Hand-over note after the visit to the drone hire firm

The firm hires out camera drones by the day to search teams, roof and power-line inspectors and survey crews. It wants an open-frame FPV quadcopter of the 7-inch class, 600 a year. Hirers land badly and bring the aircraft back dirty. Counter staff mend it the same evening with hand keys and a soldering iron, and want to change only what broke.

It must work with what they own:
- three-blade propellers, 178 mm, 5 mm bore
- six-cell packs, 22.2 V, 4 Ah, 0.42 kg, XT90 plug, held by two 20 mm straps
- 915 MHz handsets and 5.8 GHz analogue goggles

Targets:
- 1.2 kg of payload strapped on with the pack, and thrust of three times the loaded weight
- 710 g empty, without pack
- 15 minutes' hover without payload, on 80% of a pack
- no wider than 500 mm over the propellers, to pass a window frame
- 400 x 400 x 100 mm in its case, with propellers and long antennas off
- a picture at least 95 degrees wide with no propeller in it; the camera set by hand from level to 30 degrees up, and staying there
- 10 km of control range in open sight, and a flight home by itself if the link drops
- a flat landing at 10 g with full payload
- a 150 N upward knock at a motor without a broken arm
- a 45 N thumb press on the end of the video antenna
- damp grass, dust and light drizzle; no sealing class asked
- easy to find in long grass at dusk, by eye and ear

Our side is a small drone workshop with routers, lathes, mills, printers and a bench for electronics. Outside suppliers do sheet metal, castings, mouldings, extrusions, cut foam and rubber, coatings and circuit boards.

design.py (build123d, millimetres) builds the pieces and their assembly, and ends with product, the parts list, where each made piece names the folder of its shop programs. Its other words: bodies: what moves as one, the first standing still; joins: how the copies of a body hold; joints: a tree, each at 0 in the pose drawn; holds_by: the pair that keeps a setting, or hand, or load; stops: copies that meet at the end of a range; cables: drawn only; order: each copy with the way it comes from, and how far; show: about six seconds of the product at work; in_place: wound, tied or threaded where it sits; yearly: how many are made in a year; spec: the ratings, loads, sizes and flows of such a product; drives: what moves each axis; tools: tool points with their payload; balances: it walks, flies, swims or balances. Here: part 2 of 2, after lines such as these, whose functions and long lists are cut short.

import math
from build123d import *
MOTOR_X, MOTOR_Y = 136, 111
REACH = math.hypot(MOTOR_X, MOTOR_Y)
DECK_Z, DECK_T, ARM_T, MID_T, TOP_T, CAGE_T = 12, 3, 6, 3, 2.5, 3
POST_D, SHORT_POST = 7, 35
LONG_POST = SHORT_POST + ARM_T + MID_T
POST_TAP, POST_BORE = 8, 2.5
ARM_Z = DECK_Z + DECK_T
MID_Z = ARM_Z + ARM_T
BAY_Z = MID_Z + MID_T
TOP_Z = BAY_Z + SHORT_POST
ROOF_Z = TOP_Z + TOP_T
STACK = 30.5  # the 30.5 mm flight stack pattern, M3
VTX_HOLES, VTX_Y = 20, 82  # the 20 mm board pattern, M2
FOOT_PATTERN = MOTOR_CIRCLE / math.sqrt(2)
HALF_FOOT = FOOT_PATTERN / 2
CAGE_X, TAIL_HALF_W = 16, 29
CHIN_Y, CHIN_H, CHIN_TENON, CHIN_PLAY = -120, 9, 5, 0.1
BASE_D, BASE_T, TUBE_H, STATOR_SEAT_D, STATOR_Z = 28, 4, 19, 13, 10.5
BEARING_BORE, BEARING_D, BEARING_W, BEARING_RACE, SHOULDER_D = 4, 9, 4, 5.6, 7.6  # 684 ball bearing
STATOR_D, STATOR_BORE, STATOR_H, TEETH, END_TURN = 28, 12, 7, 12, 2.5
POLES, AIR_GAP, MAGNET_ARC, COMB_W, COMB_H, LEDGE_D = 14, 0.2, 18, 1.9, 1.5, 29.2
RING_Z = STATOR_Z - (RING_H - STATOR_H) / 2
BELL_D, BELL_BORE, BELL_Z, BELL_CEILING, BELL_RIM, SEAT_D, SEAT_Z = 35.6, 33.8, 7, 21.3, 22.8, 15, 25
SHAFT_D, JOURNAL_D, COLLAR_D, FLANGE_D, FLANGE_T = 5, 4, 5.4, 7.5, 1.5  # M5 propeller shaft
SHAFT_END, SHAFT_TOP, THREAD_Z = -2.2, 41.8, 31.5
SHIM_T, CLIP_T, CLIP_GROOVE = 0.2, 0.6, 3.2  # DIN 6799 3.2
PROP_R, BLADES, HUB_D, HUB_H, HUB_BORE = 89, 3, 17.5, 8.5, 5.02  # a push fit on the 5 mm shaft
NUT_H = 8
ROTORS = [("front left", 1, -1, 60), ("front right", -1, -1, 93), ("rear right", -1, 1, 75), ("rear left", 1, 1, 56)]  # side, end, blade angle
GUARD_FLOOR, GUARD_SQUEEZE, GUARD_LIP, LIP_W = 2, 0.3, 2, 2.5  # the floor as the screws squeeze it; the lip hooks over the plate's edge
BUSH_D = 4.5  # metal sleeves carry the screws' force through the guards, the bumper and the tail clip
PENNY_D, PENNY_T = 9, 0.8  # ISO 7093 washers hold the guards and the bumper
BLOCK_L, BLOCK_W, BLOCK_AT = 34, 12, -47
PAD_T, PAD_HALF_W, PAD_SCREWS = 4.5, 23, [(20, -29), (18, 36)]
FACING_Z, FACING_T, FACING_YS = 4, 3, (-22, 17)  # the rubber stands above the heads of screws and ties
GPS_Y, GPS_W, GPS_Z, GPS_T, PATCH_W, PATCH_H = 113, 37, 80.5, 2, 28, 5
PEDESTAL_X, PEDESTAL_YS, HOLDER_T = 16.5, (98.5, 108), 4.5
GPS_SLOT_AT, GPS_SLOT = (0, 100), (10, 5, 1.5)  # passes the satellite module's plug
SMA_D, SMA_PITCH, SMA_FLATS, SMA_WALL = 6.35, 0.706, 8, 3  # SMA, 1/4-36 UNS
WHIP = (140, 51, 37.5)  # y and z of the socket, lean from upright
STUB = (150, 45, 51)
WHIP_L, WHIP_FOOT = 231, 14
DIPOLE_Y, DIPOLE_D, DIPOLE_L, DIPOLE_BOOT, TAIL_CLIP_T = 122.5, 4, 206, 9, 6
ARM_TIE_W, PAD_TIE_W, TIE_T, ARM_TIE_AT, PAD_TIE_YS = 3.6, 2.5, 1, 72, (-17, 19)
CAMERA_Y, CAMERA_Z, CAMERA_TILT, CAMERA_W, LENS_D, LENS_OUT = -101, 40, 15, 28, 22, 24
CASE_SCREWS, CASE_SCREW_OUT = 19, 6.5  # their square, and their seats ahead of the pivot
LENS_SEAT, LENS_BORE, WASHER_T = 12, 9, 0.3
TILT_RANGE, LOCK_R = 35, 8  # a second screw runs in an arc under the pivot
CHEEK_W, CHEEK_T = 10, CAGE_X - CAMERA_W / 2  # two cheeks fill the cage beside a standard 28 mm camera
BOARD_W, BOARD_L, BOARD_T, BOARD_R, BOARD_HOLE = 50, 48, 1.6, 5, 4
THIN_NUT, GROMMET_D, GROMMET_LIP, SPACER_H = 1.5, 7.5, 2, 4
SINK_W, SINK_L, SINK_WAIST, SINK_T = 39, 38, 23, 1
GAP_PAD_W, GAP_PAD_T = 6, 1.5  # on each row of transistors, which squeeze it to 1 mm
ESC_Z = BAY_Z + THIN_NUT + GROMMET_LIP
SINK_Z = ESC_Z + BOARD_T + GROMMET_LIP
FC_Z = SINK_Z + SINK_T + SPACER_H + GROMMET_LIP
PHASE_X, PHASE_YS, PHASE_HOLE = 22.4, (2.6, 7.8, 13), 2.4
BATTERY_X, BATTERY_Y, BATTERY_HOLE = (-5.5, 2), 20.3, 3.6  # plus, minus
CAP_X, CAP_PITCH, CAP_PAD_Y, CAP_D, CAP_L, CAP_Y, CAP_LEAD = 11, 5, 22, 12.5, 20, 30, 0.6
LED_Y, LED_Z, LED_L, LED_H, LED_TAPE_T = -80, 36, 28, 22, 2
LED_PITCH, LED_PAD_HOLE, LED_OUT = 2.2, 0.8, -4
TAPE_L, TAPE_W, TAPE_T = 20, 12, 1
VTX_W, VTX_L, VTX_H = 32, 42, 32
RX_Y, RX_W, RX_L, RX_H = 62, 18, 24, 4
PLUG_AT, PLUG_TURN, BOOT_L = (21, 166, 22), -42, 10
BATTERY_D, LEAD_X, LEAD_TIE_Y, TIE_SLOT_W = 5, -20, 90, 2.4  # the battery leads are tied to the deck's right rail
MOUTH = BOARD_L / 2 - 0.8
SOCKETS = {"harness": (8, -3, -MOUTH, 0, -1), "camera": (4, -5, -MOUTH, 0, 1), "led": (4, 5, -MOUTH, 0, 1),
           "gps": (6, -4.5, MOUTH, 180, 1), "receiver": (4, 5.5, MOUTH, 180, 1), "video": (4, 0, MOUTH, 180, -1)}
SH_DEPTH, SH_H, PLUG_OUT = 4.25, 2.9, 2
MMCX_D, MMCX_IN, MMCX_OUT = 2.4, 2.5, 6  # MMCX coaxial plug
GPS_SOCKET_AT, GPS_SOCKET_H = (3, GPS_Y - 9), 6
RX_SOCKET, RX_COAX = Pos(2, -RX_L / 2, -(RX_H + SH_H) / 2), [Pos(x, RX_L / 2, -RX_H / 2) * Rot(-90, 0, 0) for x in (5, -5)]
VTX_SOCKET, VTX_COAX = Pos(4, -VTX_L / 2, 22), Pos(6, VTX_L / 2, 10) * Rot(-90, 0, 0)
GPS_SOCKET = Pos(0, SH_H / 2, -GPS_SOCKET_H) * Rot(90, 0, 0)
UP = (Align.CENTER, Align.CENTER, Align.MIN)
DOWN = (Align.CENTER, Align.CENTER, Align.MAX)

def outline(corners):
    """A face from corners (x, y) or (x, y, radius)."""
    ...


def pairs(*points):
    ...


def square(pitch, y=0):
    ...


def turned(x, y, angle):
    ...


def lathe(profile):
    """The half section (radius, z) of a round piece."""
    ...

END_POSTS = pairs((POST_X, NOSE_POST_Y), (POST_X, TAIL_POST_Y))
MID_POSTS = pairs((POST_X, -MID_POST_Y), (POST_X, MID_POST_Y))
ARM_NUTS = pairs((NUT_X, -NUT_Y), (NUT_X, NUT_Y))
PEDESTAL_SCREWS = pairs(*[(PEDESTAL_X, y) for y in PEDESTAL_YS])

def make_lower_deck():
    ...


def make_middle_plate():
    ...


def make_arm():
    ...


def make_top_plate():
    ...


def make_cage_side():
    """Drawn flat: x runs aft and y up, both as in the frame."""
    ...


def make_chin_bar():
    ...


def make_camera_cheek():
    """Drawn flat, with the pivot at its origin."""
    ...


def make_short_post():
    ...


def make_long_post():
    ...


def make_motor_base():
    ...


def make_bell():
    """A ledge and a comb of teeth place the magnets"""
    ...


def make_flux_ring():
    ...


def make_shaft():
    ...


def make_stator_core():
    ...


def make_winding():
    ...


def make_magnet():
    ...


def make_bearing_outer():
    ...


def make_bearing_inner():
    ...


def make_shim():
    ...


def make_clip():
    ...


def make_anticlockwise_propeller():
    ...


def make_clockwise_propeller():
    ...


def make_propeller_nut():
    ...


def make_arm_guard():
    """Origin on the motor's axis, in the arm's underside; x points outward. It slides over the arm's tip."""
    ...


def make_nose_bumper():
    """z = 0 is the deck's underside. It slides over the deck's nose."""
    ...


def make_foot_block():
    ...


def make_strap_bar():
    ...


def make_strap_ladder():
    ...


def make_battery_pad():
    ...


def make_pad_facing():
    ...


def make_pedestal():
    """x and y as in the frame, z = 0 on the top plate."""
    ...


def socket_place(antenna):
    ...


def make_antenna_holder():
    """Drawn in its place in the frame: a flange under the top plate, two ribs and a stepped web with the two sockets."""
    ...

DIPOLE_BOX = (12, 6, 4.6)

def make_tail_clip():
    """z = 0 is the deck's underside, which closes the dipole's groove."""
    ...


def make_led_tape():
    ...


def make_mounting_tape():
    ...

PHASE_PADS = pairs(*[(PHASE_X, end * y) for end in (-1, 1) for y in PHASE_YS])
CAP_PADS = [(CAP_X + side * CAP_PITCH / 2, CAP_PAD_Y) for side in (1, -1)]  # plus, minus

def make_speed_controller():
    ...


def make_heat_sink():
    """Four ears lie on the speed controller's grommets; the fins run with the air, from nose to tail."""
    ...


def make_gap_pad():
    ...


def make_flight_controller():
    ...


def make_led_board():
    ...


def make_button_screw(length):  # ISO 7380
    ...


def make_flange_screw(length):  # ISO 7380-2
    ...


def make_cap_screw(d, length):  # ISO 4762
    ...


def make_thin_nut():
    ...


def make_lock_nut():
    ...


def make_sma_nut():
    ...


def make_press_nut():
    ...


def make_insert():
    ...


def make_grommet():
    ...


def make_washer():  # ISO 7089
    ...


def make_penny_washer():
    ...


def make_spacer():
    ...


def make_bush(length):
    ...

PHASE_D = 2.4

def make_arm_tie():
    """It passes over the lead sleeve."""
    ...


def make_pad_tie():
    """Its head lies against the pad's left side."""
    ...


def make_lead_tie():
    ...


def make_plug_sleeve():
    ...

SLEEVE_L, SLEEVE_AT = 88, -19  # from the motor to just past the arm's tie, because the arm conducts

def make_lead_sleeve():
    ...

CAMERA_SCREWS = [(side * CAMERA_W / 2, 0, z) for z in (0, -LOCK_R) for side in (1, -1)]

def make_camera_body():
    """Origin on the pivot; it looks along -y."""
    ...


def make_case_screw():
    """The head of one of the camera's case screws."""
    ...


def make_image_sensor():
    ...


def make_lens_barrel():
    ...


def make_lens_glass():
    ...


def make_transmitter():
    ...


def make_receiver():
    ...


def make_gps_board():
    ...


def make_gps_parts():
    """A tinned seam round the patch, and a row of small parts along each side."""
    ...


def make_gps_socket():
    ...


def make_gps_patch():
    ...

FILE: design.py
def make_gps_electrode():
    with BuildPart() as electrode:
        Box(PATCH_W - 5, PATCH_W - 5, 0.2, align=UP)
        with Locations((1, -3, 0.2)):
            Cone(2, 1, 0.6, align=UP)  # feed pin
    return electrode.part


JACK_OUT, JACK_TAIL = 8, 8


def make_sma_jack():
    """z = 0 is the face of the wall that it passes."""
    with BuildPart() as jack:
        with BuildSketch(Plane.XY.offset(-SMA_WALL)):
            RegularPolygon(SMA_FLATS / 2, 6, major_radius=False)
        extrude(amount=-2)
        revolve(lathe([(0, -SMA_WALL - JACK_TAIL), (1.7, -SMA_WALL - JACK_TAIL), (1.7, -SMA_WALL), (SMA_D / 2, -SMA_WALL), (SMA_D / 2, JACK_OUT), (0, JACK_OUT)]), Axis.Z)
    return jack.part


COUPLING = [(0, JACK_OUT), (SMA_D / 2, JACK_OUT), (SMA_D / 2, 3), (4.3, 3), (4.3, 11)]


def make_whip_coupling():
    with BuildPart() as coupling:
        revolve(lathe([*COUPLING, (3.6, 11), (3.6, 12), (4.6, 12), (4.6, WHIP_FOOT), (0, WHIP_FOOT)]), Axis.Z)
    return coupling.part


def make_whip():
    with BuildPart() as whip:
        revolve(lathe([(0, WHIP_FOOT), (4.6, WHIP_FOOT), (4.8, 26), (6.6, 32), (6.6, 46), (5, 53), (5, 61, 1), (3.6, 61), (3, WHIP_L - 17),
                       (4.3, WHIP_L - 16), (4.3, WHIP_L, 3), (0, WHIP_L)]), Axis.Z)
    return whip.part


def make_stub():
    with BuildPart() as stub:
        revolve(lathe([*COUPLING, (2.3, 13), (2.3, 32), (3.8, 32), (3.8, 37), (10.5, 38, 1.5), (10.5, 56, 2), (0, 56)]), Axis.Z)
    return stub.part


def make_dipole():
    with BuildPart() as dipole:
        with Locations((0, 0, -DIPOLE_D / 2)):
            Cylinder(DIPOLE_D / 2, DIPOLE_L, rotation=(0, 90, 0))
        fillet(dipole.edges().filter_by(GeomType.CIRCLE), 1)
        with Locations(*[Pos(side * (TAIL_HALF_W + 0.2), 0, -DIPOLE_D / 2) * Rot(0, side * 90, 0) for side in (1, -1)]):
            Cone(3.6, 3.1, DIPOLE_BOOT, align=UP)  # boots
        Box(*DIPOLE_BOX, align=DOWN)
    return dipole.part


PLUG_PITCH = 11  # XT90


def make_battery_plug():
    """The leads enter at y = 0, the mouth is at +y."""
    def section(w, h):
        return outline([(-w / 2, -h / 2, 1), (w / 2 - h / 4, -h / 2), (w / 2, -h / 4), (w / 2, h / 4), (w / 2 - h / 4, h / 2), (-w / 2, h / 2, 1)])
    with BuildPart() as plug:
        with BuildSketch(Plane.XZ):
            add(section(23, 11))
        extrude(amount=-24)
        with BuildSketch(Plane.XZ.offset(-10)):
            add(section(20.6, 8.6))
        extrude(amount=-14, mode=Mode.SUBTRACT)
        with Locations((0, 4, 5.5), (0, 4, -5.5)):
            Box(13, 6, 1.2, mode=Mode.SUBTRACT)  # finger grips
        with Locations(*pairs((PLUG_PITCH / 2, 15))):
            Cylinder(2.25, 11, rotation=(90, 0, 0))
    return plug.part


def make_capacitor():
    """x and y as in the frame, z = 0 on its tape; the leads hook over into the speed controller."""
    r, top = CAP_D / 2, ESC_Z - BAY_Z - TAPE_T
    with BuildPart() as capacitor:
        with Locations((CAP_X, CAP_Y + CAP_L / 2, r - 0.3)):
            Cylinder(r, CAP_L, rotation=(90, 0, 0))
        fillet(capacitor.edges().filter_by(GeomType.CIRCLE), 0.8)
        for x, y in CAP_PADS:
            with BuildLine() as lead:
                FilletPolyline((x, CAP_Y + 1, r), (x, y, r), (x, y, top - 0.8), radius=1.2)
            with BuildSketch(Plane.XZ.shift_origin((x, 0, r)).offset(-CAP_Y - 1)):
                Circle(CAP_LEAD / 2)
            sweep(path=lead.line)
    return capacitor.part


def plug_room(pins):
    """The room in a JST SH socket: the mouth is at y = 0 and faces -y; a rib in its floor keys the plug."""
    with BuildPart() as room:
        with Locations((0, 0, 0.6)):
            Box(pins + 0.8, 3, 1.9, align=(Align.CENTER, Align.MIN, Align.MIN))
        with Locations((pins / 2, 0, 0.6)):
            Box(0.8, 3, 0.6, align=(Align.CENTER, Align.MIN, Align.MIN), mode=Mode.SUBTRACT)
    return room.part


def make_socket(pins):
    with BuildPart() as socket:
        Box(pins + 2, SH_DEPTH, SH_H, align=(Align.CENTER, Align.MIN, Align.MIN))
        add(plug_room(pins), mode=Mode.SUBTRACT)
    return socket.part


def make_coaxial_plug():
    r = MMCX_D / 2 + 0.01
    with BuildPart() as plug:
        revolve(lathe([(0, -MMCX_IN), (r - 0.3, -MMCX_IN), (r, 0.3 - MMCX_IN), (r, 0), (1.75, 0), (1.75, 3.5), (r, 3.5), (r, MMCX_OUT), (0, MMCX_OUT)]), Axis.Z)
    return plug.part


def make_plug(pins):
    with BuildPart() as plug:
        Box(pins + 2, PLUG_OUT, 2.5, align=(Align.CENTER, Align.MAX, Align.MIN))
        with Locations((0, 0, 0.35)):
            Box(pins + 0.84, 3, 1.9, align=(Align.CENTER, Align.MIN, Align.MIN))
        with Locations((pins / 2 + 0.1, 0, 0.35)):
            Box(1, 3, 0.6, align=(Align.CENTER, Align.MIN, Align.MIN), mode=Mode.SUBTRACT)
    return plug.part


def make_spare_socket():
    """JST GH, 8 pins."""
    with BuildPart() as socket:
        Box(13.25, 5, 4.25, align=(Align.CENTER, Align.MIN, Align.MIN))
        with Locations((0, 0, 2.2)):
            Box(11, 6, 2.6, mode=Mode.SUBTRACT)
    return socket.part


# ================================================================ places
def motor_place(side, end):
    """On the arm's top, x outward along the arm."""
    return Pos(side * MOTOR_X, end * MOTOR_Y, MID_Z) * Rot(0, 0, math.degrees(math.atan2(end * MOTOR_Y, side * MOTOR_X)))


def board_socket(board_z, x, y, turn, side):
    return Pos(x, y, board_z + BOARD_T * (side > 0)) * Rot(0, 0, turn) * Rot(0, 180 * (side < 0), 0)


FLIP, UPRIGHT = Rot(180, 0, 0), Location(Plane.YZ)
MOTORS = [motor_place(side, end) for _, side, end, _ in ROTORS]
SPINS = [Pos(side * MOTOR_X, end * MOTOR_Y, MID_Z) * Rot(0, 0, angle) for _, side, end, angle in ROTORS]
CAMERA = Pos(0, CAMERA_Y, CAMERA_Z) * Rot(-CAMERA_TILT, 0, 0)
CAMERA_SEATS = [CAMERA * Pos(x, y, z) * Rot(0, math.copysign(90, x), 0) * Pos(0, 0, CHEEK_T + CAGE_T) for x, y, z in CAMERA_SCREWS]
ESC_SOCKET = (SOCKETS["harness"][1], -MOUTH, 0, 1)
PORTS = {pins: [board_socket(FC_Z, *s[1:]) for s in SOCKETS.values() if s[0] == pins] for pins in (4, 6, 8)}
PORTS[8].append(board_socket(ESC_Z, *ESC_SOCKET))
SPARE_SOCKET = (BOARD_W / 2 - 0.8, 0, 90, 1)
PLUG = Pos(*PLUG_AT) * Rot(0, 0, PLUG_TURN)
RECEIVER, TRANSMITTER, GPS_PORT = Pos(0, RX_Y, TOP_Z - TAPE_T), Pos(0, VTX_Y, ARM_Z), Pos(*GPS_SOCKET_AT, GPS_Z)
UNIT_PORTS = {"receiver": RECEIVER * RX_SOCKET, "video": TRANSMITTER * VTX_SOCKET, "gps": GPS_PORT * GPS_SOCKET}
COAX_PORTS = [*[RECEIVER * p for p in RX_COAX], TRANSMITTER * VTX_COAX]
GUARD_SEATS = [m * Pos(HALF_FOOT, y, -ARM_T - GUARD_FLOOR) for m in MOTORS for y in (HALF_FOOT, -HALF_FOOT)]
NOSE_SEATS = [Pos(x, y, DECK_Z - GUARD_FLOOR) for x, y in END_POSTS[:2]]
LED_SEATS = [Pos(side * (CAGE_X + CAGE_T), LED_Y, LED_Z) * Rot(0, 0, 90 - 90 * side) * UPRIGHT for side in (1, -1)]

if __name__ == "__main__":
    arm, short_post, long_post, cage_side = make_arm(), make_short_post(), make_long_post(), make_cage_side()
    guard, block, tape = make_arm_guard(), make_foot_block(), make_mounting_tape()
    led_tape, led_board = make_led_tape(), make_led_board()
    base, bell, flux_ring, shaft, core, winding = make_motor_base(), make_bell(), make_flux_ring(), make_shaft(), make_stator_core(), make_winding()
    magnet, outer, inner, shim, clip = make_magnet(), make_bearing_outer(), make_bearing_inner(), make_shim(), make_clip()
    clockwise, anticlockwise, propeller_nut = make_clockwise_propeller(), make_anticlockwise_propeller(), make_propeller_nut()
    press_nut, insert, penny, grommet, spacer = make_press_nut(), make_insert(), make_penny_washer(), make_grommet(), make_spacer()
    cheek, case_screw, gap_pad, coaxial_plug = make_camera_cheek(), make_case_screw(), make_gap_pad(), make_coaxial_plug()
    thin_nut, lock_nut, jack, sma_nut = make_thin_nut(), make_lock_nut(), make_sma_jack(), make_sma_nut()
    arm_tie, pad_tie, sleeve, plug_sleeve, washer = make_arm_tie(), make_pad_tie(), make_lead_sleeve(), make_plug_sleeve(), make_washer()
    bush = {length: make_bush(length) for length in (GUARD_FLOOR, TAIL_CLIP_T)}
    button = {length: make_button_screw(length) for length in (12, 14, 16, 25)}
    flanged = {length: make_flange_screw(length) for length in (8, 10)}
    cap_screw = {size: make_cap_screw(*size) for size in ((2, 6), (2, 8), (3, 10), (3, 14))}
    socket, plug = {pins: make_socket(pins) for pins in PORTS}, {pins: make_plug(pins) for pins in PORTS}
    assembly = Compound(children=[
        Pos(0, 0, DECK_Z) * make_lower_deck(),  # Lower deck-1
        *[m * (Pos(0, 0, -ARM_T) if side == end else FLIP) * arm for m, (_, side, end, _) in zip(MOTORS, ROTORS)],  # Arm
        Pos(0, 0, MID_Z) * make_middle_plate(),  # Middle plate-1
        Pos(0, 0, TOP_Z) * make_top_plate(),  # Top plate-1
        *[Pos(x, 0, 0) * UPRIGHT * cage_side for x in (CAGE_X, -CAGE_X - CAGE_T)],  # Cage side
        Pos(0, CHIN_Y + CAGE_T / 2, ARM_Z) * Rot(90, 0, 0) * make_chin_bar(),  # Chin bar-1
        *[Pos(x, y, BAY_Z) * short_post for x, y in MID_POSTS],  # Short post
        *[Pos(x, y, ARM_Z) * long_post for x, y in END_POSTS],  # Long post
        *[Pos(x, y, BAY_Z) * press_nut for x, y in ARM_NUTS],  # Press nut
        *[Pos(x, y, TOP_Z) * FLIP * press_nut for x, y in pairs(*PAD_SCREWS)],  # Press nut
        *[Pos(x, y, DECK_Z) * FLIP * button[14] for x, y in ARM_NUTS],  # Arm screw
        *[Pos(x, y, DECK_Z) * FLIP * button[16] for x, y in MID_POSTS],  # Post screw
        *[seat * Pos(0, 0, -PENNY_T) * FLIP * button[12] for seat in NOSE_SEATS],  # Nose screw
        *[Pos(x, y, DECK_Z - TAIL_CLIP_T) * FLIP * button[16] for x, y in END_POSTS[2:]],  # Post screw
        *[Pos(x, y, ROOF_Z) * flanged[8] for x, y in MID_POSTS + END_POSTS],  # Top screw
        Pos(0, 0, DECK_Z) * make_nose_bumper(),  # Nose bumper-1
        Pos(0, 0, DECK_Z) * make_tail_clip(),  # Tail clip-1
        Pos(0, DIPOLE_Y, DECK_Z) * make_dipole(),  # Dipole-1
        *[m * Pos(0, 0, -ARM_T) * guard for m in MOTORS],  # Arm guard
        *[seat * bush[GUARD_FLOOR] for seat in GUARD_SEATS + NOSE_SEATS],  # Short sleeve
        *[seat * FLIP * penny for seat in GUARD_SEATS + NOSE_SEATS],  # Guard washer
        *[Pos(x, y, DECK_Z - TAIL_CLIP_T) * bush[TAIL_CLIP_T] for x, y in END_POSTS[2:]],  # Long sleeve
        *[m * Pos(BLOCK_AT, BLOCK_W / 2, -MID_Z) * Rot(90, 0, 0) * block for m in MOTORS],  # Foot block
        *[m * base for m in MOTORS],  # Motor base
        *[m * Pos(0, 0, STATOR_Z) * core for m in MOTORS],  # Stator core
        *[m * Pos(0, 0, STATOR_Z + STATOR_H / 2) * winding for m in MOTORS],  # Stator winding
        *[m * Pos(0, 0, z) * outer for m in MOTORS for z in (0, TUBE_H - BEARING_W)],  # Bearing outer ring
        *[m * Pos(0, 0, z) * inner for m in MOTORS for z in (0, TUBE_H - BEARING_W)],  # Bearing inner ring
        *[m * Pos(-HALF_FOOT, y, -ARM_T) * FLIP * cap_screw[3, 10] for m in MOTORS for y in (HALF_FOOT, -HALF_FOOT)],  # Motor screw
        *[seat * Pos(0, 0, -PENNY_T) * FLIP * cap_screw[3, 14] for seat in GUARD_SEATS],  # Guard screw
        *[s * bell for s in SPINS],  # Bell
        *[s * Pos(0, 0, RING_Z) * flux_ring for s in SPINS],  # Flux ring
        *[s * Rot(0, 0, k * 360 / POLES) * Pos(0, 0, STATOR_Z) * magnet for s in SPINS for k in range(POLES)],  # Magnet
        *[s * shaft for s in SPINS],  # Motor shaft
        *[m * Pos(0, 0, -SHIM_T) * shim for m in MOTORS],  # Shim
        *[m * Pos(0, 0, -SHIM_T - CLIP_T) * clip for m in MOTORS],  # Shaft clip
        *[s * Pos(0, 0, SEAT_Z) * clockwise for s in SPINS[::2]],  # Clockwise propeller
        *[s * Pos(0, 0, SEAT_Z) * anticlockwise for s in SPINS[1::2]],  # Anticlockwise propeller
        *[s * Pos(0, 0, SEAT_Z + HUB_H) * propeller_nut for s in SPINS],  # Propeller nut
        *[m * Pos(SLEEVE_AT, 0, PHASE_D / 2 + 1) * sleeve for m in MOTORS],  # Lead sleeve
        *[m * Pos(ARM_TIE_AT - REACH, 0, -ARM_T) * UPRIGHT * arm_tie for m in MOTORS],  # Arm tie
        *[Pos(x, y, MID_Z) * FLIP * button[25] for x, y in square(STACK)],  # Stack screw
        *[Pos(x, y, BAY_Z) * thin_nut for x, y in square(STACK)],  # Thin nut
        *[Pos(x, y, z) * grommet for z in (ESC_Z, FC_Z) for x, y in square(STACK)],  # Grommet
        Pos(0, 0, SINK_Z) * make_heat_sink(),  # Heat sink-1
        *[Pos(x, y, SINK_Z - GAP_PAD_T) * gap_pad for x, y in pairs(((SINK_W - GAP_PAD_W) / 2, 0))],  # Gap pad
        *[Pos(x, y, SINK_Z + SINK_T) * spacer for x, y in square(STACK)],  # Spacer
        *[Pos(x, y, FC_Z + BOARD_T + GROMMET_LIP) * lock_nut for x, y in square(STACK)],  # Stack nut
        Pos(0, 0, ESC_Z) * make_speed_controller(),  # Speed controller-1
        Pos(0, 0, FC_Z) * make_flight_controller(),  # Flight controller-1
        *[p * socket[4] for p in PORTS[4]],  # Socket 4
        *[p * socket[6] for p in PORTS[6]],  # Socket 6
        *[p * socket[8] for p in PORTS[8]],  # Socket 8
        *[p * Pos(0, 0, 0.25) * plug[4] for p in [*PORTS[4], UNIT_PORTS["receiver"], UNIT_PORTS["video"]]],  # Plug 4
        *[p * Pos(0, 0, 0.25) * plug[6] for p in [*PORTS[6], UNIT_PORTS["gps"]]],  # Plug 6
        *[p * Pos(0, 0, 0.25) * plug[8] for p in PORTS[8]],  # Plug 8
        *[p * coaxial_plug for p in COAX_PORTS],  # Coaxial plug
        board_socket(FC_Z, *SPARE_SOCKET) * make_spare_socket(),  # Spare socket-1
        Pos(CAP_X, CAP_Y + CAP_L / 2, BAY_Z) * tape,  # Mounting tape-1
        Pos(0, RX_Y, TOP_Z - TAPE_T) * tape,  # Mounting tape-2
        Pos(0, 0, BAY_Z + TAPE_T) * make_capacitor(),  # Capacitor-1
        PLUG * make_battery_plug(),  # Battery plug-1
        *[PLUG * Pos(x, y, 0) * Rot(90, 0, 0) * plug_sleeve for x, y in pairs((PLUG_PITCH / 2, 0))],  # Plug sleeve
        Pos(0, LEAD_TIE_Y, DECK_Z) * Rot(90, 0, 0) * make_lead_tie(),  # Lead tie-1
        TRANSMITTER * make_transmitter(),  # Video transmitter-1
        *[Pos(x, y, DECK_Z) * FLIP * cap_screw[2, 6] for x, y in square(VTX_HOLES, VTX_Y)],  # Transmitter screw
        RECEIVER * make_receiver(),  # Receiver-1
        CAMERA * make_camera_body(),  # Camera body-1
        CAMERA * Rot(90, 0, 0) * make_lens_barrel(),  # Lens barrel-1
        CAMERA * Rot(90, 0, 0) * make_lens_glass(),  # Lens glass-1
        CAMERA * Rot(90, 0, 0) * make_image_sensor(),  # Image sensor-1
        *[CAMERA * Rot(90, 0, 0) * Pos(x, y, CASE_SCREW_OUT) * case_screw for x, y in square(CASE_SCREWS)],  # Case screw
        *[CAMERA * Pos(x, 0, 0) * UPRIGHT * cheek for x in (CAMERA_W / 2, -CAGE_X)],  # Camera cheek
        *[seat * washer for seat in CAMERA_SEATS],  # Camera washer
        *[seat * Pos(0, 0, WASHER_T) * cap_screw[2, 8] for seat in CAMERA_SEATS],  # Camera screw
        *[seat * led_tape for seat in LED_SEATS],  # LED tape
        *[seat * Pos(0, 0, LED_TAPE_T) * led_board for seat in LED_SEATS],  # LED board
        Pos(0, 0, ROOF_Z) * make_battery_pad(),  # Battery pad-1
        Pos(0, 0, ROOF_Z + FACING_Z) * make_pad_facing(),  # Pad facing-1
        Pos(0, 0, ROOF_Z) * make_strap_bar(),  # Strap bar-1
        Pos(0, 0, ROOF_Z) * make_strap_ladder(),  # Strap ladder-1
        *[Pos(x, y, ROOF_Z + PAD_T) * flanged[10] for x, y in pairs(*PAD_SCREWS)],  # Pad screw
        *[Pos(0, y, TOP_Z) * Rot(90, 0, 0) * pad_tie for y in PAD_TIE_YS],  # Pad tie
        Pos(0, 0, ROOF_Z) * make_pedestal(),  # Pedestal-1
        *[Pos(x, y, ROOF_Z) * FLIP * insert for x, y in PEDESTAL_SCREWS],  # Insert
        *[Pos(x, y, TOP_Z - HOLDER_T) * FLIP * button[12] for x, y in PEDESTAL_SCREWS],  # Pedestal screw
        Pos(0, GPS_Y, GPS_Z) * make_gps_board(),  # Satellite board-1
        Pos(0, GPS_Y, GPS_Z + GPS_T) * make_gps_parts(),  # Satellite parts-1
        GPS_PORT * make_gps_socket(),  # Satellite socket-1
        Pos(0, GPS_Y, GPS_Z + GPS_T) * make_gps_patch(),  # Satellite patch-1
        Pos(0, GPS_Y, GPS_Z + GPS_T + PATCH_H) * make_gps_electrode(),  # Patch electrode-1
        Location() * make_antenna_holder(),  # Antenna holder-1
        *[socket_place(a) * jack for a in (WHIP, STUB)],  # Antenna jack
        *[socket_place(a) * sma_nut for a in (WHIP, STUB)],  # Jack nut
        socket_place(WHIP) * make_whip_coupling(),  # Whip coupling-1
        socket_place(WHIP) * make_whip(),  # Whip antenna-1
        socket_place(STUB) * make_stub(),  # Video antenna-1
    ])


# ================================================================ product
CARBON, BLACK, NYLON, SOLDER = "#26282c plastic", "#1c1d20 plastic", "#2a2b2e plastic", "#d5d7da paint"
MOTOR_KV, MOTOR_AMPS, MOTOR_PEAK_AMPS, MOTOR_RPM = 1300, 25, 40, 23000  # at the peak current the propeller turns so fast
PACK_VOLTS = 22.2
THRUST = 21  # newtons a rotor at that speed
EMPTY_KG, PACK_KG, PAYLOAD_KG = 0.71, 0.42, 1.2
STRAP_PULL, THUMB = 200, 45  # newtons: a tight strap with half of pack and payload at 10 g; a press on the video antenna's cap
TORQUE_PER_AMP = 60 / (2 * math.pi * MOTOR_KV)


def made(folder, material, finish, **more):
    return {"folder": folder, "material": material, "finish": finish, **more}


def bought(name, material, finish, grams, **more):
    return {"bought": name, "material": material, "finish": finish, "grams": grams, **more}


def thread(male, d, pitch, start, end):
    return {"male": male, "d": d, "pitch": pitch, "from": list(start), "to": list(end)}


def names(piece, *numbers):
    return [f"{piece}-{n}" for n in numbers]


def every(piece, count):
    return names(piece, *range(1, count + 1))


def magnets(n):
    return names("Magnet", *range((n - 1) * POLES + 1, n * POLES + 1))


def propeller(n):
    return f"{'Clockwise' if n % 2 else 'Anticlockwise'} propeller-{(n + 1) // 2}"


def spot(place, *point):
    return tuple((place * Pos(*point)).position)


def heading(place, *way):
    return list((place * Pos(*way)).position - place.position)


def put(copies, way, travel=30):
    return {"put": [copies] if isinstance(copies, str) else copies, "from": list(way), "travel": travel}


def bend(before, after):
    """A cable's direction between two runs; along an axis that either run keeps constant, it stays so."""
    return Vector(*[u + v if min(abs(u), abs(v)) > 1e-6 else 0 for u, v in zip(before.normalized(), after.normalized())])


def lead(d, finish, points, start=None, end=None, first="frame"):
    """A cable through the points; start and end are its directions where it leaves and enters a terminal."""
    p = [Vector(*q) for q in points]
    ways = [Vector(*start) if start else p[1] - p[0], *[bend(b - a, c - b) for a, b, c in zip(p, p[1:], p[2:])], Vector(*end) if end else p[-1] - p[-2]]
    return {"d": d, "finish": finish, "through": [[first if k == 0 else "frame", list(q), list(w.normalized())] for k, (q, w) in enumerate(zip(p, ways))]}


def loom(name, points, start, end, first="frame"):
    """The wires of one plug, side by side at its pitch."""
    pins, step = SOCKETS[name][0], Vector(*heading(board_socket(FC_Z, *SOCKETS[name][1:]), 1, 0, 0))
    colours = [BLACK_WIRE, *SIGNAL_WIRES, BLACK_WIRE, RED_WIRE] if name == "harness" else [RED_WIRE, BLACK_WIRE, *SIGNAL_WIRES]
    return [lead(WIRE_D, colour, [Vector(*p) + step * (k - (pins - 1) / 2) for p in points], start, end, first) for k, colour in zip(range(pins), colours)]


def phase_lead(motor, side, end, k):
    """From the winding, through the sleeve and the tie, to pad k of the motor's three."""
    across, low = side * end * (k - 1) * PHASE_D, PHASE_D / 2
    on = lambda along, z: spot(motor, along, across, z)
    y, top = end * PHASE_YS[k], ESC_Z + BOARD_T + low
    return lead(PHASE_D, "#33363b rubber", [on(-10.3, STATOR_Z - END_TURN), on(SLEEVE_AT, low + 1), on(-55, low + 1), on(ARM_TIE_AT - REACH, low + 1),
                                            on(SLEEVE_AT - SLEEVE_L, low + 1), on(54 - REACH, MID_T + low + 2), (side * (35 - 1.5 * k), y + end * (6 - k), top - 0.6), (side * PHASE_X, y, top)],
                heading(motor, -0.4, 0, -0.9), (-side, 0, 0))


def battery_lead(finish, k, points):
    """From pad k of the speed controller, along the deck through the tie, into the plug's sleeve."""
    x, top, low, pin = BATTERY_X[k], ESC_TOP + BATTERY_D / 2, ARM_Z + (k + 0.5) * BATTERY_D, (0.5 - k) * PLUG_PITCH
    return lead(BATTERY_D, finish, [(x, BATTERY_Y, top), (x, BOARD_L / 2, top), *points[:-1], (LEAD_X, LEAD_TIE_Y - 6, low), (LEAD_X, VTX_BACK - 1, low), points[-1],
                                    spot(PLUG, pin, -BOOT_L - 4, 0), spot(PLUG, pin, -BOOT_L, 0), spot(PLUG, pin, 0, 0)], (0, 1, 0), heading(PLUG, 0, 1, 0))


def port(name, out=0):
    """The back of a plug on the flight controller, or a point in line with it."""
    return spot(board_socket(FC_Z, *SOCKETS[name][1:]), 0, -PLUG_OUT - out, 1.5)


def unit_port(name, out=0):
    """The back of a plug on a bought unit, or a point in line with it."""
    return spot(UNIT_PORTS[name], 0, -PLUG_OUT - out, 1.5)


def coax_port(k, out=0):
    return spot(COAX_PORTS[k], 0, 0, MMCX_OUT + out)


def coil(x0, x1, y, z, r, start, turn):
    """Points of a service loop round (y, z), from the angle start through turn, drifting across from x0 to x1."""
    steps = abs(turn) // 45
    return [(x0 + (x1 - x0) * k / steps, *(u + v for u, v in zip((y, z), turned(r, 0, start + turn * k / steps)))) for k in range(steps + 1)]

def jack_tail(antenna, out=0):
    return spot(socket_place(antenna), 0, 0, -SMA_WALL - JACK_TAIL - out)


ESC_PORT = spot(board_socket(ESC_Z, *ESC_SOCKET), 0, -PLUG_OUT, 1.5)
ESC_TOP, VTX_BACK = ESC_Z + BOARD_T, VTX_Y + VTX_L / 2
COAX_D, WIRE_D, BEAD_D = 1.8, 0.9, 3.2
RED_WIRE, BLACK_WIRE, SIGNAL_WIRES = "#c8321e rubber", "black rubber", [f"{colour} rubber" for colour in ("#b0661e", "#5a6678", "#8c2030", "#4a4c50", "#77797d")]

# Rail VBAT: 6-cell pack at the XT90 plug, 22.2 V (25.2 full), by two 10 AWG leads to the speed controller: 9 A in a hover, 22 A with the payload, 160 A for a second or two.
#   The pack and its straps are the pilot's, and are not fitted. As on all such aircraft the main lead has no fuse. Suppressors on both boards clamp the rail; the bridges bear 40 V, the converters 36 V or more.
#   A shunt on the speed controller measures the pack's current; the flight controller shows volts, amperes and charge used, and limits the throttle by them.
#   Four motors: bridges 1 to 4 of the speed controller, 25 A steady and 40 A peak each, by three 18 AWG leads each. At 4 x 25 A board and heat sink shed 21 W in flight, 60 K above the air.
#   Flight controller: 0.6 A behind a 2 A fuse on the speed controller, by the 8-wire harness. Four signal wires also report the rotors' speeds; the fifth brings the current.
# Rail 5 V: step-down converter on the flight controller, 1 A drawn: camera, LED boards with buzzers, receiver and satellite module, each by its own plug; the left LED board feeds the right one.
# Rail 9 V: step-down converter on the flight controller, 0.8 A drawn: video transmitter, by a 4-wire lead.
# USB: 5 V from a computer, for the flight controller's logic on the bench; a suppressor array at the socket guards it and both data lines.
# Rail 10 V: step-down converter on the speed controller, for the gate drivers.
# Rails 3.3 V: a regulator on each stack board, for processors and sensors. Rotor position is read from the idle phase; there are no encoders or brakes.
# Stop: the pilot's radio disarms all four bridges; pulling the plug isolates the aircraft.
# The four leads between body and top plate have service loops, so they are plugged and unplugged with the plate 50 mm up
CABLES = [
    *[phase_lead(m, side, end, k) for m, (_, side, end, _) in zip(MOTORS, ROTORS) for k in range(3)],
    *[lead(BEAD_D, SOLDER, [(x + math.copysign(out, x), y, ESC_TOP + PHASE_D / 2) for out in (-1, 2)]) for x, y in PHASE_PADS],  # their tinned ends
    battery_lead(RED_WIRE, 0, [(-8, 35, 29.8), (-16.5, 50, 27), (LEAD_X, 63, 24.5), (-9.5, 122, 19.5)]),
    battery_lead(BLACK_WIRE, 1, [(-0.5, 34.5, 32.3), (-16, 51, 32.6), (LEAD_X, 63, 30.2), (-12, 124, 25)]),
    *loom("harness", [ESC_PORT, (ESC_PORT[0], -31, ESC_TOP), (ESC_PORT[0], -35.5, (ESC_TOP + FC_Z) / 2), (ESC_PORT[0], -31, FC_Z), port("harness")], (0, -1, 0), (0, 1, 0)),
    *loom("camera", [spot(CAMERA, 0, 9, -8), (0, -82, 23), (-3, -70, 24), (-4, -62, 38), (-5, -48, 46), port("camera", 6), port("camera")], heading(CAMERA, 0, 1, 0), (0, 1, 0), "camera"),
    lead(3, RED_WIRE, [(CAGE_X + CAGE_T + LED_TAPE_T, LED_Y, LED_Z), (9.5, -69, 33.5), (11.5, -54, 32), (9, -41, 37), port("led", 3), port("led")], (-1, 0, 0), (0, 1, 0)),  # four cores
    lead(3, RED_WIRE, [(CAGE_X + CAGE_T + LED_TAPE_T, LED_Y + LED_OUT, LED_Z), (-CAGE_X - CAGE_T - LED_TAPE_T, LED_Y, LED_Z)], (-1, 0, 0), (-1, 0, 0)),  # four cores, on to the right board
    *loom("video", [port("video"), port("video", 3), (2, 42, 39.5), unit_port("video", 5), unit_port("video")], (0, 1, 0), (0, 1, 0)),
    *loom("receiver", [port("receiver"), port("receiver", 3), (5.5, 42, 42.5), *coil(5.5, 5, 54, 46.2, 3.4, -90, 180), *coil(3.5, 2.5, 31, 52.8, 3.2, -90, -180), unit_port("receiver", 4), unit_port("receiver")],
          (0, 1, 0), (0, 1, 0)),
    *loom("gps", [port("gps"), port("gps", 3), (-5, 42, 42.5), *coil(-5.5, -6, 54, 46.2, 3.4, -90, 180), *coil(-9, -11, 36, 52.8, 3.2, -90, -180), (-13, 50, 55.5), (-13, 72, 54), (-8, 82, 51), (-1, 92, 51),
                  (*GPS_SLOT_AT, TOP_Z - 2), (*GPS_SLOT_AT, ROOF_Z), unit_port("gps", 3), unit_port("gps")], (0, 1, 0), (0, 0, 1)),
    lead(COAX_D, "#c8452a rubber", [coax_port(2), *coil(5.5, -3, 114, 32, 7, -90, 360), (-1, 128, 28.5), jack_tail(STUB, 4), jack_tail(STUB)], (0, 1, 0), heading(socket_place(STUB), 0, 0, 1)),
    lead(COAX_D, "#c8452a rubber", [coax_port(0), (5.5, 90, 53.5), (5, 103, 49.5), (4.5, 113, 43.5), (2.5, 120.5, 38.8), (0.6, 126, 37.2), jack_tail(WHIP, 3), jack_tail(WHIP)], (0, 1, 0), heading(socket_place(WHIP), 0, 0, 1)),
    lead(1.2, BLACK_WIRE, [coax_port(1), (-9, 87, 55), *coil(-19, -22, 98, 42, 7, 90, -360), (-19, 110, 45), (-16, 121, 35), (-15, 132, 22), (-5, 136, 12), (0, 130, DECK_Z - 2),
                           (0, DIPOLE_Y + DIPOLE_BOX[1] / 2, DECK_Z - 2)], (0, 1, 0), (0, -1, 0)),
]

ABOVE, BELOW, FOUR = (0, 0, 1), (0, 0, -1), (1, 2, 3, 4)
MOTOR, WHIP_UNIT = f"brushless outrunner motor 2807, {MOTOR_KV} KV, {MOTOR_PEAK_AMPS} A, N48SH, balanced, shaft 5", "whip antenna 915 MHz, SMA"
CAMERA_UNIT, SATELLITE = "FPV twilight camera 28 mm, 5 V 1 W, analogue", "GNSS module with compass, 37 mm, 5 V 0.3 W"
SMA_SOCKET = [thread(False, SMA_D, SMA_PITCH, (0, 0, 3), (0, 0, JACK_OUT))]
POST_THREADS = lambda length: [thread(False, 3, 0.5, (0, 0, 0), (0, 0, POST_TAP)), thread(False, 3, 0.5, (0, 0, length), (0, 0, length - POST_TAP))]
CAMERA_PARTS = ["Camera body-1", "Lens barrel-1", "Lens glass-1", "Image sensor-1", *every("Case screw", 4)]
FC_PORTS = [*every("Socket 4", 4), "Socket 6-1", "Socket 8-1"]
UNIT_PLUGS = [("Plug 4-5", "Receiver-1"), ("Plug 4-6", "Video transmitter-1"), ("Plug 6-2", "Satellite socket-1"),
              ("Coaxial plug-1", "Receiver-1"), ("Coaxial plug-2", "Receiver-1"), ("Coaxial plug-3", "Video transmitter-1")]


def rotor_parts(n):
    return [f"Bell-{n}", f"Flux ring-{n}", *magnets(n), f"Motor shaft-{n}", *names("Bearing inner ring", 2 * n - 1, 2 * n), f"Shim-{n}", f"Shaft clip-{n}"]


def motor_steps(n):
    two = (2 * n - 1, 2 * n)
    return [put([f"Motor base-{n}", f"Stator core-{n}", f"Stator winding-{n}", *names("Bearing outer ring", *two), *rotor_parts(n)], ABOVE), put(names("Motor screw", *two), BELOW),
            put(f"Arm guard-{n}", heading(MOTORS[n - 1], 1, 0, 0), 40), *[put(names(piece, *two), BELOW) for piece in ("Short sleeve", "Guard washer", "Guard screw")]]


product = {
    "name": "7-inch FPV camera quadcopter",
    "yearly": 600,
    "pieces": {
        **{name: made(name.lower().replace(" ", "_"), "phenolic laminate", CARBON) for name in ("Lower deck", "Middle plate", "Top plate", "Cage side", "Chin bar", "Camera cheek")},
        "Arm": made("arm", "carbon fibre laminate", CARBON),  # woven, with the weave along the arm
        "Short post": made("short_post", "aluminium 6061-T6", "black anodised", threads=POST_THREADS(SHORT_POST)),
        "Long post": made("long_post", "aluminium 6061-T6", "black anodised", threads=POST_THREADS(LONG_POST)),
        **{name: made(name.lower().replace(" ", "_"), "aluminium 7075-T6", "aluminium") for name in ("Strap bar", "Strap ladder")},
        "Heat sink": made("heat_sink", "aluminium 6061-T6", "black anodised"),
        "Gap pad": made("gap_pad", "silicone", "#5a5e66 rubber"),  # heat-conducting sheet, 3 W/mK
        "Pad facing": made("pad_facing", "rubber", "#2a2b2e rubber"),
        "Arm guard": made("arm_guard", "TPU", NYLON),
        "Nose bumper": made("nose_bumper", "TPU", NYLON),
        **{name: made(name.lower().replace(" ", "_"), "PA12", NYLON) for name in ("Battery pad", "Pedestal", "Antenna holder", "Tail clip")},
        **{name: made(name.lower().replace(" ", "_"), "foam", BLACK) for name in ("Foot block", "LED tape", "Mounting tape")},
        **{name: made(name.lower().replace(" ", "_"), "FR4", "#23241e plastic") for name in ("Speed controller", "Flight controller", "LED board")},
        "Motor base": bought(MOTOR, "aluminium", "black anodised", 7, threads=[thread(False, 3, 0.5, (x, y, 0), (x, y, BASE_T)) for x, y in square(FOOT_PATTERN)]),
        "Stator core": bought(MOTOR, "silicon steel", "dark grey steel", 11.8),
        "Stator winding": bought(MOTOR, "copper", "copper", 8.5),
        "Bell": bought(MOTOR, "aluminium", "black anodised", 9),
        "Flux ring": bought(MOTOR, "mild steel", "zinc steel", 8.4),
        "Magnet": bought(MOTOR, "neodymium", "nickel", 0.32),
        "Motor shaft": bought(MOTOR, "stainless steel", "stainless steel", 5.4, threads=[thread(True, SHAFT_D, 0.8, (0, 0, SHAFT_TOP), (0, 0, THREAD_Z))]),
        "Bearing outer ring": bought(MOTOR, "bearing steel", "steel", 0.7),
        "Bearing inner ring": bought(MOTOR, "bearing steel", "steel", 0.3),
        "Shim": bought(MOTOR, "brass", "brass", 0.02),
        "Shaft clip": bought(MOTOR, "spring steel", "blackened steel", 0.1),
        **{f"{hand} propeller": bought(f"three-blade propeller 7 x 3.5 x 3, {hand.lower()}, bore 5", "PC", "#7d838c plastic", 8.5) for hand in ("Clockwise", "Anticlockwise")},
        "Propeller nut": bought("flanged nylon-insert lock nut M5, 10 across flats", "aluminium", "dark grey chrome", 1.3, threads=[thread(False, 5, 0.8, (0, 0, 0), (0, 0, NUT_H - 0.5))]),
        "Press nut": {"bought": "CLINCH M3"},
        "Insert": {"bought": "INSERT M3x4"},
        "Arm screw": {"bought": "ISO7380 M3x14"},
        "Post screw": {"bought": "ISO7380 M3x16"},
        "Nose screw": {"bought": "ISO7380 M3x12"},
        "Stack screw": {"bought": "ISO7380 M3x25", "finish": "blackened steel"},
        "Pedestal screw": {"bought": "ISO7380 M3x12", "finish": "blackened steel"},
        "Motor screw": {"bought": "ISO4762 M3x10", "finish": "blackened steel"},
        "Guard screw": {"bought": "ISO4762 M3x14", "finish": "blackened steel"},
        "Guard washer": bought(f"large washer ISO 7093 M3, {PENNY_D} x {PENNY_T}", "mild steel", "blackened steel", 0.35),
        "Camera screw": bought("socket cap screw M2 x 8 with thread lock patch, DIN 267-28", "steel", "blackened steel", 0.3, threads=[thread(True, 2, 0.4, (0, 0, 0), (0, 0, -8))]),
        "Transmitter screw": {"bought": "ISO4762 M2x6"},
        **{name: bought(f"flanged button head screw M3 x {length}, ISO 7380-2", "stainless steel", "dark grey chrome", 0.7, threads=[thread(True, 3, 0.5, (0, 0, 0), (0, 0, -length))])
           for name, length in (("Top screw", 8), ("Pad screw", 10))},
        "Thin nut": {"bought": "ISO4035 M3", "finish": "blackened steel"},
        "Stack nut": {"bought": "ISO10511 M3", "finish": "blackened steel"},
        "Grommet": bought("anti-vibration grommet M3 for a 4 mm board hole", "silicone", "black rubber", 0.2),
        "Spacer": bought(f"round spacer M3 x {SPACER_H}, bore 3.2, outside 6, nylon", "PA6", BLACK, 0.1),
        **{name: bought(f"spacer sleeve {BUSH_D} x 3.2 x {length}, aluminium", "aluminium", "aluminium", round(0.021 * length, 2))
           for name, length in (("Short sleeve", GUARD_FLOOR), ("Long sleeve", TAIL_CLIP_T))},
        **{name: bought("cable tie 3.6 x 140, nylon, 180 N", "pa66", BLACK, 0.3, flexible=True) for name in ("Arm tie", "Lead tie")},
        "Pad tie": bought("cable tie 2.5 x 160, nylon, 80 N", "pa66", BLACK, 0.4, flexible=True),
        "Plug sleeve": bought("adhesive-lined heat-shrink sleeve 9 x 10", "polyolefin", "#33363b rubber", 0.1),
        "Lead sleeve": bought(f"thick-walled heat-shrink sleeve 9.5 x {SLEEVE_L}", "polyolefin", "#33363b rubber", 1.7),
        **{f"Socket {pins}": bought(f"JST SH socket, {pins} pins, side entry", "PA6", "#e6dcc3 plastic", 0.1) for pins in PORTS},
        **{f"Plug {pins}": bought(f"JST SH plug, {pins} pins, keyed", "PBT", "#e6dcc3 plastic", 0.1) for pins in PORTS},
        "Coaxial plug": bought("MMCX plug, straight, on its coaxial lead", "brass", "brass", 0.4),
        "Spare socket": bought("JST GH socket, 8 pins, side entry", "PA6", "#e6dcc3 plastic", 0.3),
        "Capacitor": bought("electrolytic capacitor 1000 uF 35 V, low ESR, 12.5 x 20", "aluminium", BLACK, 4),
        "Battery plug": bought("XT90 battery plug, male, 2 poles, 90 A", "PA6", "#e9b335 plastic", 8),
        "Video transmitter": bought("video transmitter 5.8 GHz 1.6 W, 9 V 7 W, in a cooling case", "aluminium", "black anodised", 24,
                                    threads=[thread(False, 2, 0.4, (x, y, 0), (x, y, 5)) for x, y in square(VTX_HOLES)]),
        "Receiver": bought("radio control receiver 915 MHz, two antennas, 5 V 0.5 W", "FR4", BLACK, 3),
        "Camera body": bought(CAMERA_UNIT, "aluminium", "#3a3d42 paint", 9, threads=[thread(False, 2, 0.4, (x, y, z), (x - math.copysign(5, x), y, z)) for x, y, z in CAMERA_SCREWS]),
        "Lens barrel": bought(CAMERA_UNIT, "aluminium", "black anodised", 4),
        "Lens glass": bought(CAMERA_UNIT, "glass", "#141a26 glass", 1),
        "Image sensor": bought(CAMERA_UNIT, "glass", "#141a26 glass", 0.1),
        "Case screw": bought(CAMERA_UNIT, "steel", "stainless steel", 0.03),
        "Camera washer": {"bought": "ISO7089 M2", "finish": "blackened steel"},
        "Satellite board": bought(SATELLITE, "FR4", "#4a4834 plastic", 6),
        "Satellite parts": bought(SATELLITE, "ceramic", SOLDER, 0.2),
        "Satellite socket": bought(SATELLITE, "PA6", "#e6dcc3 plastic", 0.3),
        "Satellite patch": bought(SATELLITE, "ceramic", "#d9a995 plastic", 12),
        "Patch electrode": bought(SATELLITE, "silver", "#eeeef0 paint", 0.2),
        "Antenna jack": bought("SMA bulkhead jack on a coaxial pigtail", "brass", "brass", 3, threads=[thread(True, SMA_D, SMA_PITCH, (0, 0, -SMA_WALL), (0, 0, JACK_OUT))]),
        "Jack nut": bought("SMA panel nut 1/4-36", "brass", "brass", 0.3, threads=[thread(False, SMA_D, SMA_PITCH, (0, 0, 0), (0, 0, 1.6))]),
        "Whip coupling": bought(WHIP_UNIT, "brass", "brass", 3.5, threads=SMA_SOCKET),
        "Whip antenna": bought(WHIP_UNIT, "TPU", BLACK, 9.5),
        "Video antenna": bought("capped video antenna 5.8 GHz, SMA", "ABS", BLACK, 8, threads=SMA_SOCKET),
        "Dipole": bought("T dipole antenna 915 MHz", "TPU", BLACK, 4),
    },
    "bodies": {
        "frame": ["Lower deck-1"],
        **{f"{name} rotor": [*rotor_parts(n), propeller(n), f"Propeller nut-{n}"] for n, (name, *_) in enumerate(ROTORS, 1)},
        "camera": [*CAMERA_PARTS, *every("Camera cheek", 2), *every("Camera screw", 4), *every("Camera washer", 4)],
    },
    "joins": [
        *[[f"Press nut-{n}", "Middle plate-1" if n <= 4 else "Top plate-1", "press"] for n in range(1, 9)],  # held by their knurl
        *[[f"Insert-{n}", "Pedestal-1", "press"] for n in FOUR],  # knurled, and melted in
        *[[f"Foot block-{n}", f"Arm-{n}", "glue"] for n in FOUR],
        *[[f"Arm tie-{n}", f"Arm-{n}", "tie"] for n in FOUR],
        *[[f"Arm tie-{n}", f"Lead sleeve-{n}", "tie"] for n in FOUR],
        *[[f"Pad tie-{n}", "Battery pad-1", "tie"] for n in (1, 2)],
        ["Lead tie-1", "Lower deck-1", "tie"],
        *[[f"Plug sleeve-{n}", "Battery plug-1", "glue"] for n in (1, 2)],  # shrunk over the solder cups
        *[[f"Grommet-{n}", "Speed controller-1" if n <= 4 else "Flight controller-1", "snap"] for n in range(1, 9)],
        *[[port_copy, "Flight controller-1", "solder"] for port_copy in [*FC_PORTS, "Spare socket-1"]],
        *[[port_copy.replace("Socket", "Plug"), port_copy, "press"] for port_copy in [*FC_PORTS, "Socket 8-2"]],  # held by the contacts' friction
        *[[plug_copy, unit, "press"] for plug_copy, unit in UNIT_PLUGS],  # likewise
        *[[f"Gap pad-{n}", "Heat sink-1", "glue"] for n in (1, 2)], ["Pad facing-1", "Battery pad-1", "glue"],  # both are self-adhesive
        ["Socket 8-2", "Speed controller-1", "solder"], ["Capacitor-1", "Speed controller-1", "solder"],
        ["Mounting tape-1", "Middle plate-1", "glue"], ["Capacitor-1", "Mounting tape-1", "glue"],
        ["Mounting tape-2", "Top plate-1", "glue"], ["Receiver-1", "Mounting tape-2", "glue"],
        *[[f"LED tape-{n}", f"Cage side-{n}", "glue"] for n in (1, 2)], *[[f"LED board-{n}", f"LED tape-{n}", "glue"] for n in (1, 2)],
        ["Satellite board-1", "Pedestal-1", "glue"],  # by transfer tape
    ],
    "joints": [
        *[{"name": name, "type": "hinge", "on": "frame", "moves": f"{name} rotor", "at": [side * MOTOR_X, end * MOTOR_Y, MID_Z + STATOR_Z], "axis": [0, 0, side * end]}
          for name, side, end, _ in ROTORS],
        {"name": "camera tilt", "type": "hinge", "on": "frame", "moves": "camera", "at": [0, CAMERA_Y, CAMERA_Z], "axis": [-1, 0, 0],
         "range": [-CAMERA_TILT, TILT_RANGE - CAMERA_TILT], "holds_by": ["Camera cheek-1", "Cage side-1"]},
    ],
    "stops": [{"joint": "camera tilt", "at": end - CAMERA_TILT, "between": ["Camera screw-3", "Cage side-1"]} for end in (0, TILT_RANGE)],
    "drives": [{"joint": name, "by": [f"Stator core-{n}", magnets(n)[0]], "rated": round(MOTOR_AMPS * TORQUE_PER_AMP, 2), "peak": round(MOTOR_PEAK_AMPS * TORQUE_PER_AMP, 2),
                "speed": MOTOR_RPM * 6, "brake": False} for n, (name, *_) in enumerate(ROTORS, 1)],
    "tools": [{"on": "Pad facing-1", "at": [0, 0, ROOF_Z + FACING_Z + FACING_T], "payload_kg": PAYLOAD_KG}],
    "balances": True,  # it flies
    "cables": CABLES,
    # Every screw into metal gets medium thread lock; washers ride on their screws; the wire sleeves are slid over their leads before these are soldered
    "order": [
        {"put": ["Lower deck-1"]},
        put(names("Post screw", *FOUR), BELOW),  # the deck lies on their heads, and they pilot arms and middle plate; the butted tongues set each arm's angle
        *[put(arm_copy, ABOVE) for arm_copy in every("Arm", 4)],
        {"group": "middle", "steps": [{"put": ["Middle plate-1"]}, put(names("Press nut", *FOUR), ABOVE), put(every("Stack screw", 4), BELOW), put(every("Thin nut", 4), ABOVE)]},
        put("@middle", ABOVE), put(every("Short post", 4), ABOVE), put(every("Arm screw", 4), BELOW),
        put("Nose bumper-1", (0, -1, 0)), *[put(names(piece, 9, 10), BELOW) for piece in ("Short sleeve", "Guard washer")], put(every("Nose screw", 2), BELOW), put(names("Long post", 1, 2), ABOVE),
        {"group": "tail", "steps": [{"put": ["Tail clip-1"]}, put(every("Long sleeve", 2), ABOVE), put("Dipole-1", ABOVE)]},
        put("@tail", BELOW), put(names("Post screw", 5, 6), BELOW), put(names("Long post", 3, 4), ABOVE),
        *[step for n in FOUR for step in motor_steps(n)],
        put(every("Foot block", 4), BELOW), put(every("Lead sleeve", 4), ABOVE, 15),
        put("Mounting tape-1", ABOVE),
        {"group": "speed controller", "steps": [{"put": ["Speed controller-1"]}, put("Socket 8-2", ABOVE), put("Capacitor-1", ABOVE), put(names("Grommet", *FOUR), ABOVE)]},
        put("@speed controller", ABOVE, 45),
        {"group": "battery lead", "steps": [{"put": ["Battery plug-1"]}, put(every("Plug sleeve", 2), heading(PLUG, 0, -1, 0), 15)]},
        put("@battery lead", (0, 1, 0)),
        {"put": [*every("Arm tie", 4), "Lead tie-1"], "in_place": "tied"},
        {"group": "heat sink", "steps": [{"put": ["Heat sink-1"]}, put(every("Gap pad", 2), BELOW)]},
        put("@heat sink", ABOVE), put(every("Spacer", 4), ABOVE),
        {"group": "flight controller", "steps": [{"put": ["Flight controller-1"]}, put([*names("Socket 4", 1, 2, 3), "Socket 6-1", "Spare socket-1"], ABOVE),
                                                 put(["Socket 4-4", "Socket 8-1"], BELOW), put(names("Grommet", 5, 6, 7, 8), ABOVE)]},
        put("@flight controller", ABOVE), put(every("Stack nut", 4), ABOVE),
        put("Video transmitter-1", ABOVE, 50), put(every("Transmitter screw", 4), BELOW),
        put("Chin bar-1", ABOVE, 50),
        {"group": "cage", "steps": [{"put": CAMERA_PARTS}, *[put(f"{piece}-{n}", (side, 0, 0)) for piece in ("Camera cheek", "Cage side") for n, side in ((1, 1), (2, -1))],
                                    *[put(names(piece, *numbers), (side, 0, 0)) for piece in ("Camera washer", "Camera screw") for side, numbers in ((1, (1, 3)), (-1, (2, 4)))],
                                    *[put(f"{piece}-{n}", (side, 0, 0)) for piece in ("LED tape", "LED board") for n, side in ((1, 1), (2, -1))]]},
        put("@cage", ABOVE, 55),
        put([*names("Plug 4", 1, 2, 6), *every("Plug 8", 2)], (0, -1, 0), 8), put("Plug 4-4", (0, 1, 0), 3.5),
        {"group": "pedestal", "steps": [{"put": ["Pedestal-1"]}, put(every("Insert", 4), BELOW),
                                        put(["Satellite board-1", "Satellite parts-1", "Satellite socket-1", "Satellite patch-1", "Patch electrode-1"], ABOVE), put("Plug 6-2", BELOW, 8)]},
        {"group": "holder", "steps": [{"put": ["Antenna holder-1"]},
                                      *[put(f"{piece}-{n}", heading(socket_place(a), 0, 0, way)) for n, a in ((1, WHIP), (2, STUB)) for piece, way in (("Antenna jack", -1), ("Jack nut", 1))]]},
        {"group": "top", "steps": [{"put": ["Top plate-1"]}, put(names("Press nut", 5, 6, 7, 8), BELOW), put(["Strap bar-1", "Strap ladder-1"], ABOVE), put("Battery pad-1", ABOVE), put(every("Pad screw", 4), ABOVE),
                                   {"put": every("Pad tie", 2), "in_place": "tied"}, put("Pad facing-1", ABOVE), put("@pedestal", ABOVE), put("@holder", BELOW), put(every("Pedestal screw", 4), BELOW),
                                   put("Mounting tape-2", BELOW), put("Receiver-1", BELOW), put("Plug 4-5", (0, -1, 0), 8), put(names("Coaxial plug", 1, 2), (0, 1, 0), 8)]},
        put(["Plug 4-3", "Plug 6-1", "Coaxial plug-3"], (0, 1, 0), 3.5),
        put("@top", ABOVE, 40), put(every("Top screw", 8), ABOVE),
        put("Video antenna-1", heading(socket_place(STUB), 0, 0, 1)), put(["Whip coupling-1", "Whip antenna-1"], heading(socket_place(WHIP), 0, 0, 1)),
        put([propeller(n) for n in FOUR], ABOVE), put(every("Propeller nut", 4), ABOVE),
    ],
    "show": [
        {"move": {"camera tilt": -CAMERA_TILT}, "seconds": 0.7},
        {"move": {"camera tilt": TILT_RANGE - CAMERA_TILT}, "seconds": 1},
        {"light": True, "seconds": 0.3},
        {"move": {name: 360 for name, *_ in ROTORS}, "seconds": 1.2},
        {"move": {name: 3240 for name, *_ in ROTORS}, "seconds": 3, "steady": True},
    ],
    "spec": {"grams": round(1000 * EMPTY_KG), "volts": PACK_VOLTS,
             "loads": [*[{"on": f"Motor base-{n}", "newtons": THRUST, "way": list(ABOVE)} for n in (1, 4)],  # the right arms mirror these
                       {"on": "Battery pad-1", "newtons": round(4 * THRUST * (PAYLOAD_KG + PACK_KG) / (PAYLOAD_KG + PACK_KG + EMPTY_KG)), "way": list(BELOW)},
                       *[{"on": bar, "newtons": STRAP_PULL, "way": list(ABOVE)} for bar in ("Strap bar-1", "Strap ladder-1")],
                       {"on": "Video antenna-1", "newtons": THUMB, "way": list(BELOW)}]},
}
